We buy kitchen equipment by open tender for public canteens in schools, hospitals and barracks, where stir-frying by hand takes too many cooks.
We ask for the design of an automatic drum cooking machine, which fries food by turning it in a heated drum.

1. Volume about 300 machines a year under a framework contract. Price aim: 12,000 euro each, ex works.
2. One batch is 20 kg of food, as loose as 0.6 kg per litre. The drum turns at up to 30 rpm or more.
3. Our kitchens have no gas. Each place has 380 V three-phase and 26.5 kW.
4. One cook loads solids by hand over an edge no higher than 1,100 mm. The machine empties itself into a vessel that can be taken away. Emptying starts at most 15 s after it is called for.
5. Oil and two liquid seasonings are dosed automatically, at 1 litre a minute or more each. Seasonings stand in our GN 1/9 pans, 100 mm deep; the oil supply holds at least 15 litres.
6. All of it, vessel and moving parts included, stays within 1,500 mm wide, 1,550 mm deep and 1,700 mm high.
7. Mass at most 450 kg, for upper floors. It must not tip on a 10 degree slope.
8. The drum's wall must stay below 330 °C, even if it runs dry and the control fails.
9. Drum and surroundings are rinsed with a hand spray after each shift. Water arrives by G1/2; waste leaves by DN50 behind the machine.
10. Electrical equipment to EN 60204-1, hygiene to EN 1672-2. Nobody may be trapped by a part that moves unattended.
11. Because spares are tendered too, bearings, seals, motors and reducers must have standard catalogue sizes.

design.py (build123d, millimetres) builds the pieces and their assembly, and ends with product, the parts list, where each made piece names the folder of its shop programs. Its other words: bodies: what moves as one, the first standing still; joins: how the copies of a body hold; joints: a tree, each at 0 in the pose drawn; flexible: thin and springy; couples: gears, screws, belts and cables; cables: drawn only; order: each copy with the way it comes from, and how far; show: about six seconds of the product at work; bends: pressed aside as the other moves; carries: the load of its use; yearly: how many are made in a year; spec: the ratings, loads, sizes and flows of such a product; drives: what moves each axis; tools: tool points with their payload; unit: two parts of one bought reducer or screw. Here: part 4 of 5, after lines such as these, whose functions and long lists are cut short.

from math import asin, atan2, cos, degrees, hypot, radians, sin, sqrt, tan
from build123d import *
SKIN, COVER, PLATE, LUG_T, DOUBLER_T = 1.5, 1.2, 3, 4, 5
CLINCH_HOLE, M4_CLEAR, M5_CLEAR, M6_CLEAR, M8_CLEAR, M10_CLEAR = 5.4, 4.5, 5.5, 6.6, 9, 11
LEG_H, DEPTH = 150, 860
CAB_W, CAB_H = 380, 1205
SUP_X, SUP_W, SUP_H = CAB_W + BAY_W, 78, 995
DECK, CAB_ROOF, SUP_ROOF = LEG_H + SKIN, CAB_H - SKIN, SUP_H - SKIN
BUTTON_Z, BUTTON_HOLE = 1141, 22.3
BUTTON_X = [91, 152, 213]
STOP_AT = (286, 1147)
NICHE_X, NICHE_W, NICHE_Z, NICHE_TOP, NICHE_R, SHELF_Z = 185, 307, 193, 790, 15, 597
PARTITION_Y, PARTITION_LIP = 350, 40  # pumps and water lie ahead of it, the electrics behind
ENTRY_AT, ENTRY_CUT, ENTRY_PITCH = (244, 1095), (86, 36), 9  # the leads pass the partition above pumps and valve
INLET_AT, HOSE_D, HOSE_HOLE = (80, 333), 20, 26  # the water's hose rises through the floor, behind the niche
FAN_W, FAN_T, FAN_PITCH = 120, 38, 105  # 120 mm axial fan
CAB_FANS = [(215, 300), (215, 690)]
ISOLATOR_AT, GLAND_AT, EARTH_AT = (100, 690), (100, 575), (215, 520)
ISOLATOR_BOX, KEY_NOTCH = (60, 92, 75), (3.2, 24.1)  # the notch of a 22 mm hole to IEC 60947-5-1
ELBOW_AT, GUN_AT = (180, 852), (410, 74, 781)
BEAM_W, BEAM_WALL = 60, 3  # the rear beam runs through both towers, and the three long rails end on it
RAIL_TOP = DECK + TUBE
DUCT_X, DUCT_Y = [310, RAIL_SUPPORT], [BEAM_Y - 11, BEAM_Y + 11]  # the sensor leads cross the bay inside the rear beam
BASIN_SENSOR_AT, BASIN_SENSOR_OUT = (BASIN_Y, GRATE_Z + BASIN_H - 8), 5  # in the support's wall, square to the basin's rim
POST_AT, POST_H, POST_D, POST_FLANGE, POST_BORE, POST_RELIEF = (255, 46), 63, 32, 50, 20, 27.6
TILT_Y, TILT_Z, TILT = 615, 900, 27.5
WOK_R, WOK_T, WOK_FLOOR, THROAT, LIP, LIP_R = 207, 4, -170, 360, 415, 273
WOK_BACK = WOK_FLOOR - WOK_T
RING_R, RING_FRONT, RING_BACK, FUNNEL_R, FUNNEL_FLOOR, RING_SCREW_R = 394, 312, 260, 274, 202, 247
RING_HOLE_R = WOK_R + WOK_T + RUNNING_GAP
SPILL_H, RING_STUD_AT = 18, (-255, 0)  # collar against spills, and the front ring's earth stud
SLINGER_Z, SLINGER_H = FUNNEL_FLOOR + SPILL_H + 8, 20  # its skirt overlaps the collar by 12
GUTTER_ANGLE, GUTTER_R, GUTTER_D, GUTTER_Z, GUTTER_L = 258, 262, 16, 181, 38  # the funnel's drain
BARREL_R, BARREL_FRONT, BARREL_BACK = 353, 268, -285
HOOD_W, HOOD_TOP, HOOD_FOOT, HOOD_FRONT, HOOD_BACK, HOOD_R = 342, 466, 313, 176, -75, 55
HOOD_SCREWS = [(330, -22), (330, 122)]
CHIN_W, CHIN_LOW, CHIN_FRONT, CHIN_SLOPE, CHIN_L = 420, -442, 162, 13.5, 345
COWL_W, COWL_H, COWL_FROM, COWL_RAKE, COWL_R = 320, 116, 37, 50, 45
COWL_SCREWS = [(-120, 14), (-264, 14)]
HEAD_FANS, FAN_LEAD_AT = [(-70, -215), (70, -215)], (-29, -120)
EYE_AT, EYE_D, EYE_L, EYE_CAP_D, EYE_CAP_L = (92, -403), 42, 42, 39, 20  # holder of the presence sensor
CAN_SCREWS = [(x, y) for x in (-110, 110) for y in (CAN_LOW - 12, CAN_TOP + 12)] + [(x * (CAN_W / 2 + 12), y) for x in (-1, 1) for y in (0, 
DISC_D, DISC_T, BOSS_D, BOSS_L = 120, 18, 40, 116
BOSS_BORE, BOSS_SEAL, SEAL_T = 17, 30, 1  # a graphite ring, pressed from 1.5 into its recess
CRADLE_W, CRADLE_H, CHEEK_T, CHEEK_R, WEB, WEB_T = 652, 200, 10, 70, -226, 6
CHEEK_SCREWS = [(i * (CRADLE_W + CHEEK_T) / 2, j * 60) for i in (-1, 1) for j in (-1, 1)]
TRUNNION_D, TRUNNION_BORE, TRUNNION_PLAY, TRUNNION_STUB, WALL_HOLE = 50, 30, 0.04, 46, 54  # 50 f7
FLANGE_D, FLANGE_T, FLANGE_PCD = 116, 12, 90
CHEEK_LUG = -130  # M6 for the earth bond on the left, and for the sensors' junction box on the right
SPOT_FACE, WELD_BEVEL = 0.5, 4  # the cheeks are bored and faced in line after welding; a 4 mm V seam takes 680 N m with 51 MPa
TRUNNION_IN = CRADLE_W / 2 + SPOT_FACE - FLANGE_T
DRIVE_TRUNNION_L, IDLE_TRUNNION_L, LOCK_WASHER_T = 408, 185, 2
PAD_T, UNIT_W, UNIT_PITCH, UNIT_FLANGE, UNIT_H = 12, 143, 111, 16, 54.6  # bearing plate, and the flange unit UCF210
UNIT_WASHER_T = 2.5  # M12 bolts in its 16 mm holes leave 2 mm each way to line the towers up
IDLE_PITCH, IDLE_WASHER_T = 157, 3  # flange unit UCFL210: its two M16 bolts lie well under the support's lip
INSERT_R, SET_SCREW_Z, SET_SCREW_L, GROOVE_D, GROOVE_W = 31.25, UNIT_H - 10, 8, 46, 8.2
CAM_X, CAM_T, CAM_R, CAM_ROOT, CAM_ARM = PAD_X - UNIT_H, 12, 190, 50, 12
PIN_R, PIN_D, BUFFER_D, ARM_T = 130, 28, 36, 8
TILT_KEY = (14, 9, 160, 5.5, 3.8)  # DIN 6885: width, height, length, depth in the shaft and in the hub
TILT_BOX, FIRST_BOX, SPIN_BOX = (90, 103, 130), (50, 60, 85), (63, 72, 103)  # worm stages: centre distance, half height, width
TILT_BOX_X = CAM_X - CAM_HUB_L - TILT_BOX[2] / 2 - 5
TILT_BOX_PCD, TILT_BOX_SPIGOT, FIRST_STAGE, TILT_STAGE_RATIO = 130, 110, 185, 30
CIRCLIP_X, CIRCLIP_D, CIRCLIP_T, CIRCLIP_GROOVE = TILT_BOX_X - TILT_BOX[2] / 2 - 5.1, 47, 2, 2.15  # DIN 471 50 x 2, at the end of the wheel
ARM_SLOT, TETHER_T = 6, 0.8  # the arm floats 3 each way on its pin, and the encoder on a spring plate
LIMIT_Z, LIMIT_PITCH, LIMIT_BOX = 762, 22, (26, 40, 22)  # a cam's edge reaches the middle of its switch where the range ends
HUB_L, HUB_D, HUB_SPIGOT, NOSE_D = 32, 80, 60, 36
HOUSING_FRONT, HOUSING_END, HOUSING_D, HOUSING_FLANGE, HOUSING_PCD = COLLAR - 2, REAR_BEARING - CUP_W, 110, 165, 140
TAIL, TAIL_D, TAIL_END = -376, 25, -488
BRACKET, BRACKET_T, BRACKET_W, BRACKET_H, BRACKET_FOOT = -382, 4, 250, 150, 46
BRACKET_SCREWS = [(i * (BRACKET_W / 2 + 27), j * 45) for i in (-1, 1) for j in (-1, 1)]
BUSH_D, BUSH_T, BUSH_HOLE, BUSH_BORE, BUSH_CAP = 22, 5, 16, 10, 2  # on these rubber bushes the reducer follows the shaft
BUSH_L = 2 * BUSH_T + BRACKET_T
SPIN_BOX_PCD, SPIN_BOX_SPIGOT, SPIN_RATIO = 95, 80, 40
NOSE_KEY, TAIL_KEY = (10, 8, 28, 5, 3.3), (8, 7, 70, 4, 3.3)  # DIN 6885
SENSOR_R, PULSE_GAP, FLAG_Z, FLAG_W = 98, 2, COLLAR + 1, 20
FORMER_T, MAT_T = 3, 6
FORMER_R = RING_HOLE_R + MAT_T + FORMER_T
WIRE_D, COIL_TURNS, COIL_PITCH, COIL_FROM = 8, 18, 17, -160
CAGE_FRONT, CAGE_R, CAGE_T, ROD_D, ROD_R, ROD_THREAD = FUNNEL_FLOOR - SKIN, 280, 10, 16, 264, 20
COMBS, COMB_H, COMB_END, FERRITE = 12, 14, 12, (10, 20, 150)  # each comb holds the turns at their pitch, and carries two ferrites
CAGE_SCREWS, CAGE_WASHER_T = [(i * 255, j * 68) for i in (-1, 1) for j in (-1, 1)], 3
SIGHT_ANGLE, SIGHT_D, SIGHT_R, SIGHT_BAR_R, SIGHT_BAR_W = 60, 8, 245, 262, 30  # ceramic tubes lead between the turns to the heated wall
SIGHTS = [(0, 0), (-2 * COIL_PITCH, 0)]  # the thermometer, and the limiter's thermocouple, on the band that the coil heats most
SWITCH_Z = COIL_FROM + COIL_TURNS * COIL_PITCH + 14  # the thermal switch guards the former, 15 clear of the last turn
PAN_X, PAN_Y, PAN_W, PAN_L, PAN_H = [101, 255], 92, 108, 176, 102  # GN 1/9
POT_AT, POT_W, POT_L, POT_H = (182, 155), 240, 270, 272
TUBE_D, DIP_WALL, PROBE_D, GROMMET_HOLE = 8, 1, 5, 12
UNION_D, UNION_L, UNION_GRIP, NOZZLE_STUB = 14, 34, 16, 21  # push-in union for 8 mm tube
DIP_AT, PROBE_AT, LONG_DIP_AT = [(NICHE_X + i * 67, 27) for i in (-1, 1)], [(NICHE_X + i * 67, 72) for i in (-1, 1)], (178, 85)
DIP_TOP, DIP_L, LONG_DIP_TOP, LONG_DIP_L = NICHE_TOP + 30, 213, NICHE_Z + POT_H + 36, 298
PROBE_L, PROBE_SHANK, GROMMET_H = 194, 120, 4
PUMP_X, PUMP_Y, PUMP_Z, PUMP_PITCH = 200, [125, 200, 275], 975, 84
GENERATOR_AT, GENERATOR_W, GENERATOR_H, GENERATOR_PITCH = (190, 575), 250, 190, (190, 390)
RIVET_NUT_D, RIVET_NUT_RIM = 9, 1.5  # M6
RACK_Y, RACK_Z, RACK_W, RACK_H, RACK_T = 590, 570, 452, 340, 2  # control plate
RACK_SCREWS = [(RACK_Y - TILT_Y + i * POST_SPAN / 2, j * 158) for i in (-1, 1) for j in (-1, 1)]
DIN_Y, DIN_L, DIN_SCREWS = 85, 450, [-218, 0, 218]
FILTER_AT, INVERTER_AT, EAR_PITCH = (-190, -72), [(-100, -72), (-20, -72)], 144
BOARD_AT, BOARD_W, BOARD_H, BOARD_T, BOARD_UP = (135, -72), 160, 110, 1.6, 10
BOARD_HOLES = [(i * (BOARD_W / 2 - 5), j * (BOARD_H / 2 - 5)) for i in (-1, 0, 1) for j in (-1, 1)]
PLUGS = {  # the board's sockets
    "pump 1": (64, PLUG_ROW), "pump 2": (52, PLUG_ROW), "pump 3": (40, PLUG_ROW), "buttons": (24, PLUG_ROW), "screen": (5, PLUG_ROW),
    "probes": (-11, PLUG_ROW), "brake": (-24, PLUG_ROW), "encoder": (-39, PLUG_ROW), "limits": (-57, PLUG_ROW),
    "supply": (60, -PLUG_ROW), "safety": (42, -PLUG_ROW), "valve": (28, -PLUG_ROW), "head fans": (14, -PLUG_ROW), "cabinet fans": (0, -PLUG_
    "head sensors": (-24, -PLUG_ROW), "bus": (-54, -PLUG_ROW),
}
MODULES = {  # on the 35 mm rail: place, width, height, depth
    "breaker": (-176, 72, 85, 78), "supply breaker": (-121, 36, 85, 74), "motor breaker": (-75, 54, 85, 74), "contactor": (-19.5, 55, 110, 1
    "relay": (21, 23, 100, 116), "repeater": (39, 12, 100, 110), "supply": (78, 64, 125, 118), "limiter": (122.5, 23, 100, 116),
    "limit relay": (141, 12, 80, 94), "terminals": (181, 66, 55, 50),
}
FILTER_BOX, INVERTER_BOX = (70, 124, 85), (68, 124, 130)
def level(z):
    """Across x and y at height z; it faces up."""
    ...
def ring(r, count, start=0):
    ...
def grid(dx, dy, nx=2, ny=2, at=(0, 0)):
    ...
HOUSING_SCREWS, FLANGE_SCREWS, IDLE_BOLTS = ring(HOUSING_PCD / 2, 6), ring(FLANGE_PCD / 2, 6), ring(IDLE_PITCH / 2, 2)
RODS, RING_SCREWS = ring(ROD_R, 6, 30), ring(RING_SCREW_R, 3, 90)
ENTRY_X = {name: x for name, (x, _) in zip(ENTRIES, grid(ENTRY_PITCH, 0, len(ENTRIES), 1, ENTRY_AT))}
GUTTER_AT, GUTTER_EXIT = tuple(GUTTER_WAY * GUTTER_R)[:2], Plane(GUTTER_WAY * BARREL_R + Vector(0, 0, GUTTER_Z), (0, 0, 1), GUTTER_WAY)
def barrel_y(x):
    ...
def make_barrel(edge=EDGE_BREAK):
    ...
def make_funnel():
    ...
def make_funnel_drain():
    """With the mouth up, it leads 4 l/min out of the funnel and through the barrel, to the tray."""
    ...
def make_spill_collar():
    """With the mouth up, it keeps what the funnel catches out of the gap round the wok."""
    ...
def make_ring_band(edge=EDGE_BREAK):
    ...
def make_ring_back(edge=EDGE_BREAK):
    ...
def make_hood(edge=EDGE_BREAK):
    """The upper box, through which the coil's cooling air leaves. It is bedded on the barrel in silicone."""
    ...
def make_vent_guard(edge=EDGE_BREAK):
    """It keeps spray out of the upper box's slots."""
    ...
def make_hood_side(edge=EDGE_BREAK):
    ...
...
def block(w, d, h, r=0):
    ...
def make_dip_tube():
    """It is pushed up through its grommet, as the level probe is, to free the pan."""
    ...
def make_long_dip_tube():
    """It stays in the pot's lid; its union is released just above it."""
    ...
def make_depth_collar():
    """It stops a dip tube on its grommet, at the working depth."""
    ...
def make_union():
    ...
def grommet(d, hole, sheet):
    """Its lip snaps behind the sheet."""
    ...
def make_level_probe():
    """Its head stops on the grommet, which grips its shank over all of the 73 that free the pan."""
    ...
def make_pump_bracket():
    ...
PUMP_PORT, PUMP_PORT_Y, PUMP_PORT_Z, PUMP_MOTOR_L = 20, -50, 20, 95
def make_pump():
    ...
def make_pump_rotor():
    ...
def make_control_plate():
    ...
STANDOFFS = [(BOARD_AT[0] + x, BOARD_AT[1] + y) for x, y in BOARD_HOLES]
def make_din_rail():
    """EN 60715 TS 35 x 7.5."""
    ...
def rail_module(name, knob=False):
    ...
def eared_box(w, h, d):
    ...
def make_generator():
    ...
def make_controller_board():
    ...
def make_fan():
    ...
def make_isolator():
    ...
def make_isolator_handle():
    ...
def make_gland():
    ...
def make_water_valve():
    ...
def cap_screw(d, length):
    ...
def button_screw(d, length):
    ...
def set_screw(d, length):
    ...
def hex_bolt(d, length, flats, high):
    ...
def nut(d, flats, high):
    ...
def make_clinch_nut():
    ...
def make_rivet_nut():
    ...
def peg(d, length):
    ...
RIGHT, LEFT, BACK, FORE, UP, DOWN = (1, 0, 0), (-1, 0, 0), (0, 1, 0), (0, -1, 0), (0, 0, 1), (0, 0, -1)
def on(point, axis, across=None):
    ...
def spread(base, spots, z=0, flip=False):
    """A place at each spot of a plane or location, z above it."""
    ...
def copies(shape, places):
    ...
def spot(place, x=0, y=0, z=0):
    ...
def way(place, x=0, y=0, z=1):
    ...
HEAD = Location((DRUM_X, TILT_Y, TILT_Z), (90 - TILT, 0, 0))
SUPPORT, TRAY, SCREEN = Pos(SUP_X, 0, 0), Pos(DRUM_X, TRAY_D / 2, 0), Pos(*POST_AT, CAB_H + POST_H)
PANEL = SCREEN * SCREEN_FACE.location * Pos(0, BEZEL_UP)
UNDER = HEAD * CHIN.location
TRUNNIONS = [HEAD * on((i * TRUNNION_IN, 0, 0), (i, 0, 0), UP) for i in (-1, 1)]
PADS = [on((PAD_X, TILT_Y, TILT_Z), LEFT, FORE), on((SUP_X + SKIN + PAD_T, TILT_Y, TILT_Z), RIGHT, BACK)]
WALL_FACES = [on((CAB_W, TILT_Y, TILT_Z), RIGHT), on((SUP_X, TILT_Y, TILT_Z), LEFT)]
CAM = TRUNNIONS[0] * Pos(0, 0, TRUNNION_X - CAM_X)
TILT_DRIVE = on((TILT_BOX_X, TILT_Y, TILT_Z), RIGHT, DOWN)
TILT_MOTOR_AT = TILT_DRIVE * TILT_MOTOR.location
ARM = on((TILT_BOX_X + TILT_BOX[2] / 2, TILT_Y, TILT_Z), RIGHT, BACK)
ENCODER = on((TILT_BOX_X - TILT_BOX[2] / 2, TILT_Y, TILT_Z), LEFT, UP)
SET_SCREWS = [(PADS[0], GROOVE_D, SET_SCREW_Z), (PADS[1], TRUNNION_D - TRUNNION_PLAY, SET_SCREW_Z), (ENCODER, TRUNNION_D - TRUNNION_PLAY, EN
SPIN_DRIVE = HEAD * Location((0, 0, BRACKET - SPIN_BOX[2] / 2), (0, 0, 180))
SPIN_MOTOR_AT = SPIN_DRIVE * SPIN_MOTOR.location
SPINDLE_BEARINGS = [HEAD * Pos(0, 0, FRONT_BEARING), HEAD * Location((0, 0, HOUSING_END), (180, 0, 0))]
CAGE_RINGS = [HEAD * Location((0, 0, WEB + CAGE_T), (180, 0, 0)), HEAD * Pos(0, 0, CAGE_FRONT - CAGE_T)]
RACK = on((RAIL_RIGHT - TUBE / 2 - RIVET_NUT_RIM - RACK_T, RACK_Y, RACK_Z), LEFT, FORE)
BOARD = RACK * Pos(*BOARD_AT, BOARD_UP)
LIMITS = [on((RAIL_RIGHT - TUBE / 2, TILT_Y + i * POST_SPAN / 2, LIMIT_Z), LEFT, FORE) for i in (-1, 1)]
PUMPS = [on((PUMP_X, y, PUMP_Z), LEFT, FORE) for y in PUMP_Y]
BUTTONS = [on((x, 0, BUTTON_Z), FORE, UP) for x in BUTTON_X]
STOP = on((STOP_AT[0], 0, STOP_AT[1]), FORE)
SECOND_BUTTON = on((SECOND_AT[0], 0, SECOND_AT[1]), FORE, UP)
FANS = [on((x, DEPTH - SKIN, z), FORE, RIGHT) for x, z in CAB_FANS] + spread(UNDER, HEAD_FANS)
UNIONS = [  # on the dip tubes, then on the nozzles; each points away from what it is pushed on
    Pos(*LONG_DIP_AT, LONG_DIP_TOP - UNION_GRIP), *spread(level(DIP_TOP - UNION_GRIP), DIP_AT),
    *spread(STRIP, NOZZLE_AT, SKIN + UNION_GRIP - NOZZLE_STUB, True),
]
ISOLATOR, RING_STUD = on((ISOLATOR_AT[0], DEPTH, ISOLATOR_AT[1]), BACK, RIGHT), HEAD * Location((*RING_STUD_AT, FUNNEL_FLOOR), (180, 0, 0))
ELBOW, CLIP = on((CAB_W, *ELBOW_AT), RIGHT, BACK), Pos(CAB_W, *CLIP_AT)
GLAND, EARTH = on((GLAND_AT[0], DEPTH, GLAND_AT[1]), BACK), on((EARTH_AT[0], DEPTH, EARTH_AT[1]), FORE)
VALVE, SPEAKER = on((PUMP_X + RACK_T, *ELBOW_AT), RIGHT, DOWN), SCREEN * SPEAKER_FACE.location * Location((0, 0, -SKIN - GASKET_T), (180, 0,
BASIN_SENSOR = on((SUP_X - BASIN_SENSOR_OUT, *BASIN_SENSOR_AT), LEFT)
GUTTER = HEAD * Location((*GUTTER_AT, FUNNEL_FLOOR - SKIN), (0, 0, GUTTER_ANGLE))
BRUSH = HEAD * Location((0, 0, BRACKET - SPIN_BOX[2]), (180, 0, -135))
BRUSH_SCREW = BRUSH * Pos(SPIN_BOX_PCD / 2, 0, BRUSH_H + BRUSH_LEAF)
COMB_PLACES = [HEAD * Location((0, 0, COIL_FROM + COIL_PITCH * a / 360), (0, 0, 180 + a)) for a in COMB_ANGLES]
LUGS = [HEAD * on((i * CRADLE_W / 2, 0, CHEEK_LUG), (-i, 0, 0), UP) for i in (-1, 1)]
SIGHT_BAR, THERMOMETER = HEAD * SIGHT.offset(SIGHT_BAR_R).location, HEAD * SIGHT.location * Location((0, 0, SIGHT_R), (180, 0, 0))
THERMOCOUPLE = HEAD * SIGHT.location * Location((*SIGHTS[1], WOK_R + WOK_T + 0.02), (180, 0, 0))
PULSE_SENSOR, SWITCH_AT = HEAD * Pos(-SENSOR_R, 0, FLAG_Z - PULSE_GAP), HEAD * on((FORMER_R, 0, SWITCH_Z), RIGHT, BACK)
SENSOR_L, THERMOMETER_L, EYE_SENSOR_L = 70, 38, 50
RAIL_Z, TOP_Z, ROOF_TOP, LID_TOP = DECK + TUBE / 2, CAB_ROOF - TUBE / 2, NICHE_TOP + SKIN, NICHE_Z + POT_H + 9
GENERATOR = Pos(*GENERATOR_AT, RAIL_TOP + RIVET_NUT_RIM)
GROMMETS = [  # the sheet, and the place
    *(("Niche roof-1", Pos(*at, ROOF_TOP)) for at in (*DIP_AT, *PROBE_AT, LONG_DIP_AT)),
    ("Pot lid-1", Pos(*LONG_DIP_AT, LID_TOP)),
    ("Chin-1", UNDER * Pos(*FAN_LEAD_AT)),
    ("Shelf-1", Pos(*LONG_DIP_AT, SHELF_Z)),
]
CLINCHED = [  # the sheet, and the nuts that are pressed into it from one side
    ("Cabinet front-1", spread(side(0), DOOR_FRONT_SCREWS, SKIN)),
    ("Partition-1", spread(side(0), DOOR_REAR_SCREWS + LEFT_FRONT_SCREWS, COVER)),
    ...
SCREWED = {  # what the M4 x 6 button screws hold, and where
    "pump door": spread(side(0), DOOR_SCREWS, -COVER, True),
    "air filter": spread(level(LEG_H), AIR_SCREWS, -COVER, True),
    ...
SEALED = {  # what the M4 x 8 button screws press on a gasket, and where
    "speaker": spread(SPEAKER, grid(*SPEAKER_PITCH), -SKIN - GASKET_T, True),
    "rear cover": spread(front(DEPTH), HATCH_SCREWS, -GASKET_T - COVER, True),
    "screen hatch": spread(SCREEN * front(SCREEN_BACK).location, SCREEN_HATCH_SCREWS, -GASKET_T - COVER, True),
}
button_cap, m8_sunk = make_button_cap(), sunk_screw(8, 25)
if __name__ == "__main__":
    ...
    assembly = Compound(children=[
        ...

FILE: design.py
        *copies(nut(22, 25, 4), [b * Pos(0, 0, -SKIN - 4) for b in (*BUTTONS, STOP, SECOND_BUTTON)]),  # Button nut
        *copies(make_small_pan(), [Pos(x, PAN_Y, SHELF_Z) for x in PAN_X]),  # Small pan
        Pos(*POT_AT, NICHE_Z) * make_oil_pot(),  # Oil pot-1
        Pos(*POT_AT, NICHE_Z + POT_H) * make_pot_lid(),  # Pot lid-1
        *copies(grommet(TUBE_D, GROMMET_HOLE, SKIN), [place for _, place in GROMMETS]),  # Grommet
        *copies(grommet(TUBE_D, GROMMET_HOLE, BEAM_WALL), [Pos(x, y, RAIL_TOP) for x in DUCT_X for y in DUCT_Y]),  # Beam grommet
        *copies(grommet(HOSE_D, HOSE_HOLE, SKIN), [Location((*INLET_AT, LEG_H), (180, 0, 0)), HEAD * GUTTER_EXIT.location]),  # Hose grommet
        *copies(make_dip_tube(), spread(level(DIP_TOP - DIP_L), DIP_AT)),  # Dip tube
        Pos(*LONG_DIP_AT, LONG_DIP_TOP - LONG_DIP_L) * make_long_dip_tube(),  # Long dip tube-1
        *copies(make_depth_collar(), [*spread(level(ROOF_TOP), DIP_AT, GROMMET_H), Pos(*LONG_DIP_AT, LID_TOP + GROMMET_H)]),  # Depth collar
        *copies(make_level_probe(), spread(level(DIP_TOP), PROBE_AT)),  # Level probe
        *copies(make_union(), UNIONS),  # Union
        Location() * make_pump_bracket(),  # Pump bracket-1
        *copies(make_pump(), PUMPS),  # Pump
        *copies(make_pump_rotor(), PUMPS),  # Pump rotor
        *copies(button_screw(4, 8), [p for pump in PUMPS for p in spread(pump, grid(0, PUMP_PITCH, 1, 2), 4)]),  # Pump screw
        Pos(*GUN_AT) * make_gun_body(),  # Gun body-1
        Pos(*GUN_AT) * make_gun_barrel(),  # Gun barrel-1
        Pos(*GUN_AT) * make_gun_sleeve(),  # Gun sleeve-1
        Pos(*GUN_AT) * make_gun_trigger(),  # Gun trigger-1
        Pos(*GUN_AT) * make_gun_knob(),  # Gun knob-1
        Pos(*GUN_AT) * make_gun_coupling(),  # Gun coupling-1
        CLIP * make_gun_clip(),  # Gun clip-1
        ELBOW * make_wall_elbow(),  # Wall elbow-1
        VALVE * make_water_valve(),  # Water valve-1
        *copies(nut(21, 27, 6), [ELBOW * Pos(0, 0, -SKIN - 6), VALVE * Pos(0, 0, -RACK_T - 6)]),  # Pipe nut
        GLAND * make_gland(),  # Mains gland-1
        ISOLATOR * make_isolator(),  # Isolator-1
        ISOLATOR * make_isolator_handle(),  # Isolator handle-1
        GLAND * Pos(0, 0, -SKIN - 7) * nut(40, 48, 7),  # Gland nut-1
        EARTH * peg(6, 16),  # Earth stud-1
        EARTH * Pos(0, 0, SKIN) * nut(6, 10, 5.2),  # Earth nut-1
        *copies(make_fan(), FANS),  # Fan
        *copies(button_screw(5.5, 13), [p for fan in FANS[:2] for p in spread(fan, grid(FAN_PITCH, FAN_PITCH), -SKIN, True)]),  # Cabinet fan screw
        *copies(cap_screw(4, 45), [p for fan in FANS[2:] for p in spread(fan, grid(FAN_PITCH, FAN_PITCH), FAN_T)]),  # Head fan screw
        GENERATOR * make_generator(),  # Generator-1
        *copies(make_rivet_nut(), spread(GENERATOR, grid(*GENERATOR_PITCH), -RIVET_NUT_RIM) + spread(RACK, RACK_SCREWS, -RACK_T - RIVET_NUT_RIM)),  # Rivet nut
        *copies(cap_screw(6, 16), spread(GENERATOR, grid(*GENERATOR_PITCH), 2)),  # Generator screw
        RACK * make_control_plate(),  # Control plate-1
        *copies(cap_screw(6, 16), spread(RACK, RACK_SCREWS)),  # Plate screw
        RACK * Pos(0, DIN_Y) * make_din_rail(),  # DIN rail-1

        RACK * Pos(MODULES["breaker"][0], DIN_Y) * rail_module("breaker", True),  # Breaker-1
        RACK * Pos(MODULES["supply breaker"][0], DIN_Y) * rail_module("supply breaker", True),  # Supply breaker-1
        RACK * Pos(MODULES["motor breaker"][0], DIN_Y) * rail_module("motor breaker", True),  # Motor breaker-1
        RACK * Pos(MODULES["contactor"][0], DIN_Y) * rail_module("contactor"),  # Contactor-1
        RACK * Pos(MODULES["relay"][0], DIN_Y) * rail_module("relay"),  # Safety relay-1
        RACK * Pos(MODULES["repeater"][0], DIN_Y) * rail_module("repeater"),  # Bus repeater-1
        RACK * Pos(MODULES["supply"][0], DIN_Y) * rail_module("supply"),  # Power supply-1
        RACK * Pos(MODULES["limiter"][0], DIN_Y) * rail_module("limiter"),  # Temperature limiter-1
        RACK * Pos(MODULES["terminals"][0], DIN_Y) * rail_module("terminals"),  # Terminals-1
        RACK * Pos(MODULES["limit relay"][0], DIN_Y) * rail_module("limit relay"),  # Limit relay-1
        RACK * Pos(*FILTER_AT) * eared_box(*FILTER_BOX),  # Mains filter-1
        *copies(eared_box(*INVERTER_BOX), spread(RACK, INVERTER_AT)),  # Inverter
        *copies(sleeve(4.2, 3, BOARD_UP + RACK_T), spread(RACK, STANDOFFS, -RACK_T)),  # Standoff
        BOARD * make_controller_board(),  # Controller board-1
        *copies(button_screw(3, 6), spread(BOARD, BOARD_HOLES, BOARD_T)),  # Board screw
        PADS[0] * make_bearing_unit(),  # Bearing unit-1
        PADS[0] * make_bearing_insert(),  # Bearing insert-1
        *copies(sleeve(24, 13, UNIT_WASHER_T), spread(PADS[0], grid(UNIT_PITCH, UNIT_PITCH), UNIT_FLANGE)),  # Bearing washer
        *copies(hex_bolt(12, 30, 18, 7.5), spread(PADS[0], grid(UNIT_PITCH, UNIT_PITCH), UNIT_FLANGE + UNIT_WASHER_T)),  # Bearing bolt
        PADS[1] * make_idle_bearing_unit(),  # Idle bearing unit-1
        PADS[1] * make_bearing_insert(),  # Idle bearing insert-1
        *copies(sleeve(30, 17, IDLE_WASHER_T), spread(PADS[1], IDLE_BOLTS, UNIT_FLANGE)),  # Idle washer
        *copies(hex_bolt(16, 30, 24, 10), spread(PADS[1], IDLE_BOLTS, UNIT_FLANGE + IDLE_WASHER_T)),  # Idle bolt
        *copies(set_screw(8, SET_SCREW_L), [place * on((d / 2 + SET_SCREW_L, 0, z), RIGHT) for place, d, z in SET_SCREWS]),  # Set screw
        *copies(make_v_ring(), [place * Pos(0, 0, PLATE) for place in WALL_FACES]),  # V-ring
        TRUNNIONS[0] * make_drive_trunnion(),  # Drive trunnion-1
        TRUNNIONS[1] * make_idle_trunnion(),  # Idle trunnion-1
        *copies(make_trunnion_flange(), TRUNNIONS),  # Trunnion flange
        *copies(sleeve(16.6, 10.7, LOCK_WASHER_T), [p for place in TRUNNIONS for p in spread(place, FLANGE_SCREWS, 0, True)]),  # Trunnion washer
        *copies(cap_screw(10, 25), [p for place in TRUNNIONS for p in spread(place, FLANGE_SCREWS, -LOCK_WASHER_T, True)]),  # Trunnion screw
        *copies(make_cable_bush(), [place * Pos(0, 0, length) for place, length in zip(TRUNNIONS, (DRIVE_TRUNNION_L, IDLE_TRUNNION_L))]),  # Cable bush
        TRUNNIONS[0] * Pos(0, TRUNNION_D / 2, TILT_KEY_AT) * parallel_key(TILT_KEY),  # Tilt key-1
        TRUNNIONS[0] * Pos(0, 0, CIRCLIP_SEAT[1] - CIRCLIP_T) * make_circlip(),  # Circlip-1
        CAM * make_stop_cam(),  # Stop cam-1
        CAM * make_cam_hub(),  # Cam hub-1
        PADS[0] * Pos(0, PIN_R, UNIT_H - 2) * make_buffer(),  # Buffer-1
        *copies(make_limit_switch(), LIMITS),  # Limit switch
        *copies(cap_screw(4, 16), [p for place in LIMITS for p in spread(place, grid(0, LIMIT_PITCH, 1, 2), 11)]),  # Switch screw
        TILT_DRIVE * make_tilt_gearbox(),  # Tilt gearbox-1
        CAM * Pos(0, 0, CAM_X - TILT_BOX_X) * make_tilt_wheel(),  # Tilt wheel-1
        TILT_DRIVE * make_tilt_worm(),  # Tilt worm-1
        TILT_DRIVE * make_tilt_rotor(),  # Tilt rotor-1
        TILT_MOTOR_AT * make_tilt_motor(),  # Tilt motor-1
        TILT_MOTOR_AT * Pos(0, 0, TILT_MOTOR_L) * make_tilt_brake(),  # Tilt brake-1
        *copies(cap_screw(4, 45), spread(TILT_MOTOR_AT, BRAKE_SCREWS, TILT_MOTOR_L + BRAKE_GRIP)),  # Brake screw
        ARM * make_torque_arm(),  # Torque arm-1
        *copies(cap_screw(10, 25), spread(ARM, ring(TILT_BOX_PCD / 2, 4, 45), ARM_T)),  # Arm screw
        ENCODER * make_encoder(),  # Encoder-1
        ENCODER * make_encoder_hub(),  # Encoder hub-1
        *copies(cap_screw(6, 12), spread(ENCODER, ENCODER_SCREWS, TETHER_T)),  # Encoder screw
        HEAD * make_cradle_beam(),  # Cradle beam-1
        *copies(make_cheek(), [place * Pos(0, 0, FLANGE_T - SPOT_FACE) for place in TRUNNIONS]),  # Cheek
        HEAD * make_bulkhead(),  # Bulkhead-1
        *copies(button_screw(6, 16), spread(HEAD, CHEEK_SCREWS, BARREL_BACK, True)),  # Bulkhead screw
        HEAD * make_barrel(),  # Barrel-1
        HEAD * make_funnel(),  # Funnel-1
        HEAD * make_spill_collar(),  # Spill collar-1
        GUTTER * make_funnel_drain(),  # Funnel drain-1
        RING_STUD * peg(4, 12),  # Ring stud-1
        RING_STUD * Pos(0, 0, SKIN) * nut(4, 7, 3.2),  # Ring nut-1
        *copies(button_screw(5, 12), spread(HEAD, RING_SCREWS, FUNNEL_FLOOR)),  # Ring screw
        HEAD * make_ring_band(),  # Ring band-1
        HEAD * make_ring_back(),  # Ring back-1
        HEAD * make_hood(),  # Hood-1
        HEAD * make_vent_guard(),  # Vent guard-1
        *copies(make_hood_side(), [HEAD * Pos(x) for x in (-HOOD_W / 2, HOOD_W / 2 - SKIN)]),  # Hood side
        *copies(make_hood_lug(), [HEAD * on((i * HOOD_LUG_X, barrel_y(HOOD_LUG_X), HOOD_SCREWS[0][1] + LUG_PITCH / 2), (i, 0, 0), (0, 0, -i)) for i in (-1, 1)]),  # Hood lug
        HEAD * make_chin(),  # Chin-1
        *copies(make_chin_side(), [HEAD * Pos(x) for x in (-CHIN_W / 2, CHIN_W / 2 - SKIN)]),  # Chin side
        HEAD * make_chin_back(),  # Chin back-1
        UNDER * make_cowl(),  # Cowl-1
        *copies(make_cowl_side(), [UNDER * Pos(x) for x in (-COWL_W / 2, COWL_W / 2 - SKIN)]),  # Cowl side
        *copies(make_cowl_lug(), [UNDER * on((i * (COWL_W / 2 - SKIN - LUG_T), COWL_SCREWS[0][0] - LUG_PITCH / 2, 0), (i, 0, 0), (0, i, 0)) for i in (-1, 1)]),  # Cowl lug
        HEAD * Pos(*EYE_AT, CHIN_FRONT) * make_sensor_holder(),  # Sensor holder-1
        HEAD * Pos(*EYE_AT, CHIN_FRONT + EYE_L) * barrel_sensor(18, EYE_SENSOR_L),  # Presence sensor-1
        HEAD * make_rear_housing(),  # Rear housing-1
        HEAD * make_rear_housing_end(),  # Rear housing end-1
        HEAD * make_rear_housing_rim(),  # Rear housing rim-1
        *copies(button_screw(4, 8), spread(HEAD, CAN_SCREWS, BARREL_BACK - SKIN, True)),  # Rim screw
        LUGS[0] * Pos(0, 0, 1.6) * cap_screw(6, 10),  # Earth screw-1
        LUGS[0] * sleeve(12, 6.4, 1.6),  # Earth washer-1
        LUGS[1] * make_junction_box(),  # Junction box-1
        LUGS[1] * Pos(0, 0, 3) * cap_screw(6, 12),  # Junction screw-1
        HEAD * make_bearing_housing(),  # Bearing housing-1
        HEAD * make_housing_flange(),  # Housing flange-1
        *copies(cap_screw(10, 20), spread(HEAD, HOUSING_SCREWS, WEB)),  # Housing screw
        *copies(make_bearing_cup(), SPINDLE_BEARINGS),  # Bearing cup
        *copies(make_bearing_cone(), SPINDLE_BEARINGS),  # Bearing cone
        HEAD * Pos(0, 0, HOUSING_FRONT - 1) * make_shaft_seal(),  # Shaft seal-1
        HEAD * make_spin_shaft(),  # Spin shaft-1
        SPINDLE_BEARINGS[1] * make_grease_shield(),  # Grease shield-1
        SPINDLE_BEARINGS[1] * Pos(0, 0, SHIELD_T) * make_locknut(),  # Locknut-1
        HEAD * Pos(0, NOSE_D / 2, NOSE_KEY_AT) * parallel_key(NOSE_KEY),  # Nose key-1
        HEAD * Pos(0, TAIL_D / 2, TAIL_KEY_AT) * parallel_key(TAIL_KEY),  # Tail key-1
        HEAD * make_wok_hub(),  # Wok hub-1
        HEAD * make_wok(),  # Wok-1
        HEAD * on((WOK_R - 0.02, 0, WOK_FLOOR + 20), FORE, UP) * make_fin(),  # Fin-1
        HEAD * make_backing_cone(),  # Backing cone-1
        HEAD * Location((0, 0, SLINGER_Z), (180, 0, 0)) * make_slinger(),  # Slinger-1
        HEAD * Pos(0, 0, FLAG_Z) * make_pulse_flag(),  # Pulse flag-1
        HEAD * Pos(0, 0, WOK_FLOOR) * make_clamp_disc(),  # Clamp disc-1
        HEAD * Pos(0, 0, WOK_FLOOR + DISC_T - SEAL_T) * sleeve(BOSS_SEAL, BOSS_BORE, SEAL_T),  # Boss seal-1
        HEAD * Pos(0, 0, WOK_FLOOR + DISC_T) * make_wok_boss(),  # Wok boss-1
        HEAD * make_drive_bracket(),  # Drive bracket-1
        *copies(flanged_bush(BUSH_HOLE, BUSH_BORE, BRACKET_T / 2, BUSH_T), spread(HEAD, BRACKET_SCREWS, WEB_BACK - BUSH_T, True) + spread(HEAD, BRACKET_SCREWS, WEB_BACK - BUSH_T - BRACKET_T)),  # Bracket bush
        *copies(flanged_bush(BUSH_BORE, 6.4, BUSH_L, BUSH_CAP), spread(HEAD, BRACKET_SCREWS, WEB_BACK - BUSH_L)),  # Bracket sleeve
        *copies(cap_screw(6, 25), spread(HEAD, BRACKET_SCREWS, WEB_BACK - BUSH_L - BUSH_CAP, True)),  # Bracket screw
        SPIN_DRIVE * make_spin_gearbox(),  # Spin gearbox-1
        SPIN_DRIVE * Rot(0, 0, 180) * make_spin_wheel(),  # Spin wheel-1
        SPIN_DRIVE * make_spin_rotor(),  # Spin rotor-1
        SPIN_MOTOR_AT * make_spin_motor(),  # Spin motor-1
        *copies(cap_screw(8, 16), spread(HEAD, ring(SPIN_BOX_PCD / 2, 4, 45), BRACKET + BRACKET_T)),  # Gearbox screw
        BRUSH * make_earth_brush(),  # Earth brush-1
        BRUSH * Pos(SPIN_BOX_PCD / 2, 0) * sleeve(BRUSH_W, M8_CLEAR, BRUSH_H),  # Brush spacer-1
        BRUSH_SCREW * cap_screw(8, 20),  # Brush screw-1
        SIGHT_BAR * make_sensor_bar(),  # Sensor bar-1
        THERMOMETER * barrel_sensor(12, THERMOMETER_L),  # Thermometer-1
        THERMOCOUPLE * make_thermocouple(),  # Thermocouple-1
        *copies(nut(12, 18, 6), [SIGHT_BAR * Pos(*at, z) for at in SIGHTS for z in (-CAGE_T / 2 - 6, CAGE_T / 2)]),  # Thermometer nut
        *copies(sleeve(SIGHT_D, SIGHT_D - 2, SIGHT_R - RING_HOLE_R - 1), spread(HEAD * SIGHT.location, SIGHTS, RING_HOLE_R)),  # Sight tube
        PULSE_SENSOR * barrel_sensor(12, SENSOR_L),  # Pulse sensor-1
        *copies(nut(12, 18, 6), [HEAD * Pos(-SENSOR_R, 0, z) for z in (WEB, WEB_BACK - 6)]),  # Pulse sensor nut
        CAGE_RINGS[0] * make_rear_coil_ring(),  # Rear coil ring-1
        CAGE_RINGS[1] * make_front_coil_ring(),  # Front coil ring-1
        *copies(make_tie_rod(), spread(HEAD, RODS, WEB + CAGE_T)),  # Tie rod
        *copies(m8_sunk, [p for place in CAGE_RINGS for p in spread(place, RODS, CAGE_T)]),  # Rod screw
        *copies(sleeve(17, 6.4, CAGE_WASHER_T), spread(HEAD, CAGE_SCREWS, WEB + CAGE_T)),  # Cage washer
        *copies(cap_screw(6, 20), spread(HEAD, CAGE_SCREWS, WEB + CAGE_T + CAGE_WASHER_T)),  # Cage screw
        HEAD * sighted_tube(FORMER_R, FORMER_T, WEB),  # Coil former-1
        HEAD * sighted_tube(FORMER_R - FORMER_T, MAT_T, WOK_BACK),  # Insulation-1
        HEAD * Location((0, 0, COIL_FROM), (0, 0, 180)) * make_coil_cable(),  # Coil cable-1
        *copies(make_coil_comb(), [place * on((FORMER_R, 0, 0), BACK, UP) for place in COMB_PLACES]),  # Coil comb
        *copies(block(*FERRITE), [place * Pos(FORMER_R + COMB_H + FERRITE[0] / 2, 0, COMB_SPAN / 2 - k * FERRITE[2]) for place in COMB_PLACES for k in (0, 1)]),  # Ferrite bar
        SWITCH_AT * block(20, 7, 4, 2),  # Thermal switch-1
        *copies(make_clinch_nut(), [p for _, places in CLINCHED for p in places]),  # Clinch nut
        *copies(button_screw(4, 6), [p for places in SCREWED.values() for p in places]),  # Cover screw
        *copies(button_screw(4, 8), [p for places in SEALED.values() for p in places]),  # Seal screw
    ])


# ================================================================ product
STEEL, MAGNETIC, STRONG = "stainless steel 304", "stainless steel 430", "stainless steel 420"
BRUSHED, POLISHED, BLACKENED, OXIDISED = "stainless steel 304", "chrome", "blackened steel", "#6a6a65 steel"


def made(*names, material=STEEL, finish=BRUSHED, **more):
    return {name: {"folder": name.lower().replace(" ", "_"), "material": material, "finish": finish, **more} for name in names}


def bought(what, material, finish, grams, *threads):
    return {"bought": what, "material": material, "finish": finish, "grams": grams, **({"threads": list(threads)} if threads else {})}


def standard(what):
    return {"bought": what, "material": STEEL, "finish": BRUSHED}


def hardened(what):
    """A clinch part of the kind made for stainless sheet: it is harder than the 304 that it bites into."""
    return {**standard(what), "material": STRONG}


def thread(male, d, pitch, z0, z1, at=(0, 0)):
    return {"male": male, "d": d, "pitch": pitch, "from": [*at, z0], "to": [*at, z1]}


def all_of(name, first, last=None):
    """Copies 1 to first, or first to last."""
    return [f"{name}-{k}" for k in (range(first, last + 1) if last else range(1, first + 1))]


def numbered(name, lists):
    """The copies of each list of places, counted on from list to list."""
    ends = [sum(map(len, lists[:k])) for k in range(len(lists) + 1)]
    return [all_of(name, a + 1, b) for a, b in zip(ends, ends[1:])]


def joined(how, host, *others):
    return [[name, host, how] for other in others for name in ([other] if isinstance(other, str) else other)]


def put(names, source=None, travel=0, **more):
    return {"put": [names] if isinstance(names, str) else names, **({"from": list(source), "travel": travel} if source else {}), **more}


def moved(names, *moves):
    """Several straight moves, each a direction and a length, from the place outward."""
    return put(names, path=[[round(v * length, 3) for v in direction] for direction, length in moves])


def group(name, *steps):
    return {"group": name, "steps": list(steps)}


NUTS = numbered("Clinch nut", [places for _, places in CLINCHED])
SCREWS = dict(zip(SCREWED, numbered("Cover screw", list(SCREWED.values()))))
SCREWS |= dict(zip(SEALED, numbered("Seal screw", list(SEALED.values()))))


def clinched(sheet, *more):
    return group(sheet, put(sheet), *(put(names, way(places[0]), 10) for (host, places), names in zip(CLINCHED, NUTS) if host == sheet), *more)


def nuts_in(*sheets):
    return [name for (host, _), names in zip(CLINCHED, NUTS) if host in sheets for name in names]


def screws(what):
    return put(SCREWS[what], way({**SCREWED, **SEALED}[what][0]), 15)


MOUTH, TAILWARD, CROWN, BELLY = way(HEAD), way(HEAD, z=-1), way(HEAD, 0, 1, 0), way(HEAD, 0, -1, 0)


# ---------------------------------------------------------------- cables and hoses
def head(x, y, z):
    return ("head", *spot(HEAD, x, y, z))


def under(x, y, z):
    return ("head", *spot(UNDER, x, y, z))


def cable(d, finish, *corners, r=None):
    """Straight runs between corners, with bends of 3.2 diameters' radius; a corner that names no body is on the frame."""
    corners = [c for k, c in enumerate(corners) if k == 0 or (Vector(*c[-3:]) - Vector(*corners[k - 1][-3:])).length > 0.1]
    bodies, spots = [c[0] if len(c) == 4 else "frame" for c in corners], [Vector(*c[-3:]) for c in corners]
    ways = [(b - a).normalized() for a, b in zip(spots, spots[1:])]
    through = [(bodies[0], spots[0], ways[0])]
    for body, p, a, b in zip(bodies[1:], spots[1:], ways, ways[1:]):
        reach = (r or 3.2 * d) * tan(radians(a.get_angle(b)) / 2)
        through += [(body, p - a * reach, a), (body, p + b * reach, b)] if reach > 0.5 else [(body, p, a)]
    through.append((bodies[-1], spots[-1], ways[-1]))
    kept = [t for k, t in enumerate(through) if k == 0 or (t[1] - through[k - 1][1]).length > 0.5]
    return {"d": d, "finish": finish, "through": [[body, [round(v, 2) for v in p], [round(v, 4) for v in w]] for body, p, w in kept]}


def terminal(name, dx=0, dy=1):
    """A place on the upper (dy = 1) or lower shoulder of a module on the rail, in the control plate's frame."""
    x, _, h, d = MODULES[name]
    return (x + dx, DIN_Y + dy * 0.38 * h, d - 18)


def out_of(place, depth):
    """From a place on the control plate straight out to a depth."""
    return [spot(RACK, *place), spot(RACK, *place[:2], depth)]


def link(d, a, b, depth, finish="black rubber"):
    return cable(d, finish, *out_of(a, depth), *out_of(b, depth)[::-1])


def socket(name):
    return (BOARD_AT[0] + PLUGS[name][0], BOARD_AT[1] + PLUGS[name][1], BOARD_UP + BOARD_T)


DUCT_BACK, RISER_Y = PARTITION_Y - 28, PARTITION_Y + 30


def down_to(place, name, z=ENTRY_AT[1] - 50):
    """From height z up to the partition's entry plate, through it, and down to a place on the control plate."""
    x, end = ENTRY_X[name], spot(RACK, *place)
    return [(x, DUCT_BACK, z), (x, DUCT_BACK, ENTRY_AT[1]), (x, RISER_Y, ENTRY_AT[1]), (x, RISER_Y, end[2] + 45), (x, end[1], end[2]), end]


def into(place, x):
    end = spot(RACK, *place)
    return [(x, end[1], end[2]), end]


def through_trunnion(angle, r, x):
    """Out of the left trunnion's far end and back to x in the head; the second value is the place in its bore."""
    y, z = r * cos(radians(angle)), r * sin(radians(angle))
    return [("frame", *head(-TRUNNION_IN - DRIVE_TRUNNION_L - 2, y, z)[1:]), head(-TRUNNION_IN - 5, y, z), head(x, y, z)], head(0, y, z)[2:]


def to_head(d, finish, start, loop_x, angle, x, *rest):
    """A lead that rises in the cabinet at loop_x, where it can twist, and runs through the left trunnion."""
    inside, (y, z) = through_trunnion(angle, 9.5, x)
    aside = [(loop_x, y, start[-1][2])] if abs(y - start[-1][1]) > 40 else []
    return cable(d, finish, *start, *aside, (loop_x, y, z), *inside, *rest)


def dosing_hose(k, union):
    y, tip, turn = PUMP_Y[k] + PUMP_PORT, spot(union, z=UNION_L), spot(union, z=UNION_L + 11)
    x, low, high = PUMP_X - PUMP_PORT_Z, PUMP_Z + PUMP_PORT_Y, 1145 - 15 * k
    return cable(TUBE_D, "clear", (x, y, low), (x, y, low - 30), (x - 60, y, low - 30), (x - 60, y, high), (325, 110, high), (325, turn[1], turn[2]), turn, tip)


def suction_hose(k, *between):
    x, y = PUMP_X - PUMP_PORT_Z, PUMP_Y[k] - PUMP_PORT
    return cable(TUBE_D, "clear", spot(UNIONS[k], z=UNION_L), *between, (x, y, between[-1][2]), (x, y, PUMP_Z + PUMP_PORT_Y))


def pump_lead(k):
    name, y, z = f"pump {k + 1}", PUMP_Y[k], ENTRY_AT[1] - 50
    return cable(4, "red plastic", (PUMP_X + PUMP_MOTOR_L, y, PUMP_Z), (318, y, PUMP_Z), (318, y, z), (ENTRY_X[name], y, z), *down_to(socket(name), name))


def through_beam(k, x, terminal_at):
    """Down into the rear beam in the support, up out of it in the cabinet, and to the terminals."""
    y = DUCT_Y[k]
    return [
        (DUCT_X[1], y, 300), (DUCT_X[1], y, DUCT_Z), (DUCT_X[0], y, DUCT_Z), (DUCT_X[0], y, 397 - 8 * k), (x, 400, 397 - 8 * k),
        *into(terminal("terminals", terminal_at, -1), x),
    ]


GENERATOR_TOP = RAIL_TOP + RIVET_NUT_RIM + GENERATOR_H
FILTER_TOP, FILTER_LOW = [(FILTER_AT[0], FILTER_AT[1] + dy, FILTER_BOX[2]) for dy in (30, -45)]
INVERTER_IN, INVERTER_OUT, INVERTER_BUS, INVERTER_STOPS = [
    [(x + dx, y + dy, INVERTER_BOX[2]) for x, y in INVERTER_AT] for dx, dy in ((0, 48), (-12, -48), (18, -10), (18, 15))
]
BOX_X, INLET_SLOT = CRADLE_W / 2 - 12, 282  # the angle of the barrel's slot that takes the presence sensor's lead
GUN_END, ELBOW_END = (GUN_AT[0], GUN_AT[1], GUN_AT[2] - 24), spot(ELBOW, 0, -46, 40)
SHEATH_END, ISOLATOR_BACK = (GLAND_AT[0], DEPTH - 20, GLAND_AT[1]), DEPTH - SKIN - ISOLATOR_BOX[2]
MOTOR_BOX, BRAKE_LEAD = spot(TILT_MOTOR_AT, 82, 0, 70), spot(TILT_MOTOR_AT, 120, 0, TILT_MOTOR_L + 20)
DUCT_Z, COVER_GAP = DECK + 11, SUP_X + SUP_W - 4.5

# Supply rails
#   380 V 3-phase, 42 A on 10 mm2: gland, isolator, 50 A breaker with residual-current trip, filter, contactor; then the generator (38 A) and, behind a
#     10 A breaker, both inverters (2 A each)
#   24 V, 7 of 10 A: the power supply, which is fed ahead of the contactor through a 4 A breaker; then fuse terminals, safety relay, limiter and board
#   24 V, 0.5 A for sensors and buttons, behind a fuse on the board; 5 V, 0.5 A on the board
#   earth: the supply's own core to the stud, from there to the terminals and the cradle; on to the front ring, which stands on laminate, and by the brush to the wok
# Loads and inputs
#   coil: generator, set to 70 A (23.5 kW), two 16 mm2 Litz leads in the left trunnion; silicone, mica, mat and air part it from the wok
#   tilt motor (1.1 A): inverter 1, limited to the motor's rated torque, 680 N m at the head; its brake (24 V, 0.9 A): board, "brake"
#   spin motor (1.4 A): inverter 2, through the left trunnion
#   pumps (1.2 A each): three H-bridges on the board; water valve, cabinet fans and head fans: its switched outputs
#   encoder and screen: RS-485 from the board; inverters and generator: the same bus, behind an isolating repeater
#   buttons, level probes, limit switches: inputs of the board; by a relay, each limit switch also blocks its direction at inverter 1
#   thermometer, pulse sensor, presence sensor: junction box, right trunnion, rear beam, terminals, "head sensors"; basin sensor: rear beam, terminals, the same plug
#   thermocouple: a screened type K pair of the head's cable, to the limiter; at 280 C, or if the pair breaks, that opens the contactor's coil and latches
#   thermal switch: two more cores of that cable, in series with the limiter's contact
#   emergency stop: two channels to the safety relay, which drops the contactor and, by "safety", the supply of pumps and brake; the yellow button resets it
# Plugs (JST series and pin count): supply VH 2, safety VH 3; valve and fans XH 2, bus XH 3, screen XH 4, buttons XH 5, limits XH 6, head sensors XH 7;
#   pumps XA 2, brake XA 3, probes XA 4, encoder XA 5
# Under 25 degrees, where the fan cover nears the basin, the head moves only while both green buttons are held, pressed within 0.5 s of each other, and the basin is at its stops. Above, a person
# before the mouth holds it. The dosing lines are flushed by pumping water from pans and pot.
CABLES = [
    # mains, earth and the control plate
    cable(
        20, "black rubber", (GLAND_AT[0], DEPTH + 300, 10), (GLAND_AT[0], DEPTH + 110, 10), (GLAND_AT[0], DEPTH + 110, GLAND_AT[1]),
        (GLAND_AT[0], DEPTH, GLAND_AT[1]), SHEATH_END,
    ),
    cable(
        14, "black rubber", SHEATH_END, (GLAND_AT[0], 735, GLAND_AT[1]), (GLAND_AT[0], 735, ISOLATOR_AT[1] - 20),
        (ISOLATOR_AT[0], ISOLATOR_BACK, ISOLATOR_AT[1] - 20),
    ),
    cable(
        14, "black rubber", (ISOLATOR_AT[0], ISOLATOR_BACK, ISOLATOR_AT[1] + 20), (ISOLATOR_AT[0], 715, ISOLATOR_AT[1] + 20), (165, 715, 700),
        *into(terminal("breaker"), 205),
    ),
    cable(6, "green plastic", SHEATH_END, (GLAND_AT[0] + 10, 780, GLAND_AT[1] - 10), (EARTH_AT[0], 790, EARTH_AT[1]), spot(EARTH, z=16)),

    cable(
        6, "green plastic", spot(EARTH, z=16), spot(EARTH, z=45), (135, 750, EARTH_AT[1] + 5), (135, 510, EARTH_AT[1] + 5),
        *into(terminal("terminals", -30), 135),
    ),
    link(14, terminal("breaker", -15, -1), FILTER_TOP, 135),
    link(14, FILTER_LOW, terminal("contactor", -12), 185),
    link(5, terminal("breaker", 20, -1), terminal("supply breaker"), 120),
    cable(5, "black rubber", *out_of(terminal("supply breaker", 0, -1), 124), spot(RACK, -30, 5, 124), *out_of(terminal("supply", 0, -1), 124)[::-1]),
    link(6, terminal("contactor", -18, -1), terminal("motor breaker"), 135),
    link(6, terminal("motor breaker", -18, -1), INVERTER_IN[0], 165),
    link(6, terminal("motor breaker", 18, -1), INVERTER_IN[1], 165),
    cable(14, "black rubber", *out_of(terminal("contactor", 0, -1), 215), (*spot(RACK, *terminal("contactor")[:2], 215)[:2], GENERATOR_TOP)),
    link(4, terminal("supply", 15), terminal("terminals", -6), 120, "red plastic"),
    link(4, terminal("supply", -15), terminal("relay", 6), 120, "red plastic"),
    link(4, terminal("relay", -6), terminal("terminals", -13), 128, "red plastic"),
    link(4, terminal("terminals", -21), terminal("limiter", 6), 140, "red plastic"),
    link(4, terminal("limiter", -6), terminal("contactor", 10), 156, "red plastic"),
    link(4, terminal("terminals", -18, -1), terminal("limiter", 0, -1), 115, "green plastic"),
    link(4, terminal("terminals", -2, -1), socket("head sensors"), 54, "grey plastic"),
    link(5, terminal("terminals", -28, -1), socket("supply"), 138, "red plastic"),
    link(4, terminal("relay", 6, -1), socket("safety"), 140, "red plastic"),
    link(4, terminal("terminals", 5), terminal("repeater"), 145, "red plastic"),
    link(4, socket("bus"), terminal("repeater", 3, -1), 150, "grey plastic"),
    link(4, terminal("repeater", -3, -1), INVERTER_BUS[1], 175, "grey plastic"),
    link(4, INVERTER_BUS[1], INVERTER_BUS[0], 150, "grey plastic"),
    link(3, socket("limits"), terminal("limit relay", 3, -1), 100, "grey plastic"),
    link(3, terminal("limit relay", -3, -1), INVERTER_STOPS[0], 195, "grey plastic"),
    cable(4, "grey plastic", *out_of(INVERTER_BUS[0], 160), (*spot(RACK, *INVERTER_BUS[0][:2], 160)[:2], GENERATOR_TOP)),
    # tilt drive, pumps, controls, probes, valve and fans
    cable(8, "black rubber", MOTOR_BOX, (*MOTOR_BOX[:2], 600), (MOTOR_BOX[0] + 8, 560, 500), *into(INVERTER_OUT[0], MOTOR_BOX[0] + 8)),
    cable(4, "red plastic", spot(TILT_MOTOR_AT, 62, 0, TILT_MOTOR_L + 20), BRAKE_LEAD, (*BRAKE_LEAD[:2], 620), *into(socket("brake"), 70)),
    cable(4, "grey plastic", spot(ENCODER, -58, 0, 20), (TILT_BOX_X - 85, TILT_Y, 720), (TILT_BOX_X - 85, 500, 720), *into(socket("encoder"), TILT_BOX_X - 85)),
    *(
        cable(
            3, "grey plastic", spot(place, -13 * i, 0, 10), spot(place, -30 * i, 0, 10), spot(place, -30 * i, -27, 10), spot(place, -30 * i, -27, 238),
            *into(socket("limits"), 100),
        )
        for i, place in zip((-1, 1), LIMITS)
    ),
    *(pump_lead(k) for k in range(3)),
    cable(
        4, "grey plastic", spot(BUTTONS[0], z=-38), (BUTTON_X[0], 65, BUTTON_Z), (BUTTON_X[0], 65, 1070), (ENTRY_X["buttons"], 65, 1070),
        (ENTRY_X["buttons"], 200, ENTRY_AT[1] - 50), *down_to(socket("buttons"), "buttons"),
    ),
    *(cable(3, "grey plastic", spot(a, 0, 0, -38), spot(a, 0, 0, -56), spot(b, 0, 0, -56), spot(b, 0, 0, -38)) for a, b in zip(BUTTONS, [*BUTTONS[1:], SECOND_BUTTON])),
    cable(3, "yellow plastic", spot(BUTTONS[2], z=-38), spot(BUTTONS[2], z=-62), spot(STOP, z=-62), spot(STOP, z=-46)),
    cable(
        5, "yellow plastic", spot(STOP, z=-46), (STOP_AT[0], 70, STOP_AT[1]), (STOP_AT[0], 70, 1085), (ENTRY_X["stop"], 110, 1085),
        (ENTRY_X["stop"], 200, ENTRY_AT[1] - 50), *down_to(terminal("relay"), "stop"),
    ),
    cable(
        7, "black rubber", spot(PANEL, 0, 5, -38), spot(PANEL, 0, 5, -80), spot(SCREEN, 0, 45, 70), spot(SCREEN, z=20), (*POST_AT, ENTRY_AT[1] - 50),
        *down_to(socket("screen"), "screen"),
    ),
    *(
        cable(2, finish, spot(SPEAKER, 0, x, 28), spot(SPEAKER, 0, x, 45), spot(PANEL, 60, 30 - x, -60), spot(PANEL, 60, 30 - x, -38))
        for x, finish in ((-6, "red plastic"), (6, "black rubber"))
    ),
    *(
        cable(
            3, "grey plastic", (x, y, DIP_TOP), (x, y, 940), (170 + 60 * k, y - 10, 990), (ENTRY_X[name], y + 8, ENTRY_AT[1] - 50),
            *down_to(socket("probes"), name),
        )
        for k, (name, (x, y)) in enumerate(zip(("probe 1", "probe 2"), PROBE_AT))
    ),
    cable(4, "red plastic", spot(VALVE, 0, 58, 58), (spot(VALVE, z=58)[0], DUCT_BACK, ELBOW_AT[1]), *down_to(socket("valve"), "valve", ELBOW_AT[1])),
    cable(
        4, "red plastic", spot(FANS[0], 0, 60, 20), (CAB_FANS[0][0], DEPTH - 21.5, 405), (CAB_FANS[0][0], 455, 405),
        *into(socket("cabinet fans"), CAB_FANS[0][0]),
    ),
    cable(4, "black rubber", spot(FANS[1], 40, -60, 20), spot(FANS[0], 40, 60, 20)),  # two cores, from fan to fan
    # through the left trunnion: coil, spin motor, earth bond and fans
    to_head(
        8, "orange plastic", [(100, 520, GENERATOR_TOP), (100, 520, 430), (40, 560, 430)], 40, 270, -278, head(-278, 0, COIL_FROM),
        head(-COIL_R - WIRE_D / 2, 0, COIL_FROM),
    ),
    to_head(
        8, "orange plastic", [(100, 500, GENERATOR_TOP), (100, 500, 442), (50, 560, 442)], 50, 90, -278, head(-278, 0, COIL_FROM + COIL_TURNS * COIL_PITCH),
        head(-COIL_R - WIRE_D / 2, 0, COIL_FROM + COIL_TURNS * COIL_PITCH),
    ),
    to_head(
        8, "black rubber", out_of(INVERTER_OUT[1], 275), 60, 0, -280, head(-280, 140, -60), head(-275, 140, -256), head(-165, 150, -256),
        head(-165, 150, BRACKET - SPIN_BOX[2] / 2), ("head", *spot(SPIN_MOTOR_AT, 66, 0, 58)),
    ),
    to_head(
        5, "green plastic", [*out_of(terminal("terminals", 18), 245), (90, 480, 676)], 70, 215, -292, head(-292, -8, CHEEK_LUG), ("head", *spot(LUGS[0], z=7.6)),
    ),
    to_head(
        4, "red plastic", out_of(socket("head fans"), 305), 30, 160, -295, head(-295, -110, 45), head(-180, -255, 45), head(-21, -305, 45),
        under(*FAN_LEAD_AT, -12), under(*FAN_LEAD_AT, 20), under(FAN_LEAD_AT[0], HEAD_FANS[0][1] + FAN_W / 2, 20),
    ),
    cable(
        4, "green plastic", ("head", *spot(LUGS[0], z=7.6)), head(-300, -10, CHEEK_LUG), head(-305, -90, 20), head(-300, -40, 170), head(*RING_STUD_AT, 170),
        ("head", *spot(RING_STUD, z=12)),
    ),
    cable(4, "black rubber", *(under(i * (HEAD_FANS[1][0] - FAN_W / 2), HEAD_FANS[0][1] + 30, 20) for i in (-1, 1))),
    cable(
        4, "green plastic", ("head", *spot(LUGS[0], z=7.6)), head(-300, 10, CHEEK_LUG), head(-292, 125, -150), head(-290, 125, -245), head(-140, 135, -245),
        head(-140, 135, -496), ("head", *spot(BRUSH_SCREW, 6.5, 0, 3.5)),
    ),
    # the sensors of the head, through the right trunnion, and the basin's
    cable(
        7, "grey plastic", head(BOX_X - 6, 0, CHEEK_LUG + 35), head(285, 0, -60), head(285, 0, 0), head(TRUNNION_IN + 5, 0, 0), (SUP_X + 50, TILT_Y, TILT_Z),
        (COVER_GAP, TILT_Y, TILT_Z), (COVER_GAP, TILT_Y, 780), (SUP_X + 55, 800, 500), *through_beam(1, 186, 19),
    ),
    cable(
        4, "green plastic", ("head", *spot(THERMOCOUPLE, z=-THERMOCOUPLE_L)), ("head", *spot(THERMOCOUPLE, z=-THERMOCOUPLE_L - 40)), head(240, 212, -100),
        head(BOX_X - 10, 120, CHEEK_LUG), head(BOX_X, 25, CHEEK_LUG),
    ),
    cable(
        4, "grey plastic", ("head", *spot(THERMOMETER, z=-THERMOMETER_L)), ("head", *spot(THERMOMETER, z=-65)), head(250, 180, -100),
        head(BOX_X - 20, 120, CHEEK_LUG - 15), head(BOX_X, 25, CHEEK_LUG - 15),
    ),
    cable(
        4, "grey plastic", ("head", *spot(PULSE_SENSOR, z=-SENSOR_L)), head(-SENSOR_R, 0, -305), head(-SENSOR_R, 115, -305), head(140, 160, -305),
        head(140, 160, -250), head(BOX_X - 28, 150, -250), head(BOX_X - 28, 130, CHEEK_LUG + 15), head(BOX_X, 25, CHEEK_LUG + 15),
    ),
    cable(
        4, "grey plastic", head(*EYE_AT, CHIN_FRONT + EYE_L - EYE_SENSOR_L), head(*EYE_AT, 110),
        *(head(r * cos(radians(INLET_SLOT)), r * sin(radians(INLET_SLOT)), 30) for r in (390, 310)), head(200, -245, -60), head(BOX_X - 10, -110, CHEEK_LUG),
        head(BOX_X, -25, CHEEK_LUG),
    ),
    *(
        cable(
            2, "white plastic", ("head", *spot(SWITCH_AT, dy, 0, 4)), head(262, dy, SWITCH_Z), head(275, dy - 30, -60),
            head(BOX_X - 6, dy - 15, CHEEK_LUG + 35),
        )
        for dy in (-5, 5)
    ),
    cable(
        4, "grey plastic", spot(BASIN_SENSOR, z=-EYE_SENSOR_L), spot(BASIN_SENSOR, z=-EYE_SENSOR_L - 20), (SUP_X + 65, 780, BASIN_SENSOR_AT[1]),
        *through_beam(0, 176, 10),
    ),
    # 8 x 6 food-grade tube for oil and two seasonings, with loops for lifting the dip tubes; oil of 60 mPa s takes 0.5 bar to draw at 1.2 l/min
    suction_hose(0, (*LONG_DIP_AT, NICHE_TOP + 20), (*LONG_DIP_AT, 835), (PUMP_X - PUMP_PORT_Z, PUMP_Y[0] - PUMP_PORT, 890)),
    suction_hose(1, (*DIP_AT[0], 1000), (DIP_AT[0][0], 100, 1000), (DIP_AT[0][0], 100, 878)),
    suction_hose(2, (*DIP_AT[1], 1014), (95, 45, 1014), (95, 45, 868), (95, PUMP_Y[2] - PUMP_PORT, 868)),
    *(dosing_hose(k, union) for k, union in enumerate(UNIONS[3:])),
    # the funnel's drain, and water for the spray gun; hose clips and G1/2 swivel nuts are left out
    cable(HOSE_D, "white plastic", *(("head", *spot(GUTTER, x, 0, GUTTER_Z - FUNNEL_FLOOR + SKIN)) for x in (GUTTER_L, BARREL_R - GUTTER_R + 15))),
    cable(
        HOSE_D, "blue plastic", (60, DEPTH + 300, 10), (60, DEPTH + 140, 10), (INLET_AT[0], DEPTH + 40, 75), (*INLET_AT, 75), (*INLET_AT, ELBOW_AT[1]),
        (INLET_AT[0], *ELBOW_AT), spot(VALVE, z=-24),
    ),
    cable(HOSE_D, "blue plastic", spot(VALVE, z=98), spot(ELBOW, z=-24)),
    cable(
        14, POLISHED, GUN_END, (GUN_END[0], GUN_END[1] + 6, 520), (CAB_W + 15, GUN_END[1] + 30, 255), (CAB_W + 9, ELBOW_AT[0] + 48, 255),
        (CAB_W + 9, ELBOW_AT[0] + 48, 400), (ELBOW_END[0], ELBOW_END[1], 740), ELBOW_END, r=55,
    ),
]

TILT_GEARMOTOR = "two-stage worm reducer 900:1, centres 50 and 90, with 0.37 kW 380 V motor, hollow output 50"  # the bore is made to order, for the cables
SPIN_GEARMOTOR = "worm reducer 063 40:1 with 0.55 kW 380 V permanent-magnet motor, hollow output 25"
FLANGE_UNIT, TAPERED = "four-bolt flange ball bearing unit UCF210, stainless, bore 50", "tapered roller bearing 30209, 45 x 85 x 20.75"
OVAL_UNIT = "two-bolt flange ball bearing unit UCFL210, stainless, bore 50"
ENCODER_UNIT, PUMP_UNIT = "absolute hollow-shaft encoder 12 bit 24 V, RS-485, bore 50, with spring tether", "peristaltic pump 24 V 30 W with gear motor and push-in ports, 1.2 l/min"
PUSH_BUTTON, MUSHROOM, GUN = "push button 22 mm 24 V", "emergency stop switch 22 mm 24 V, two contacts", "spray gun G1/2 with trigger valve"
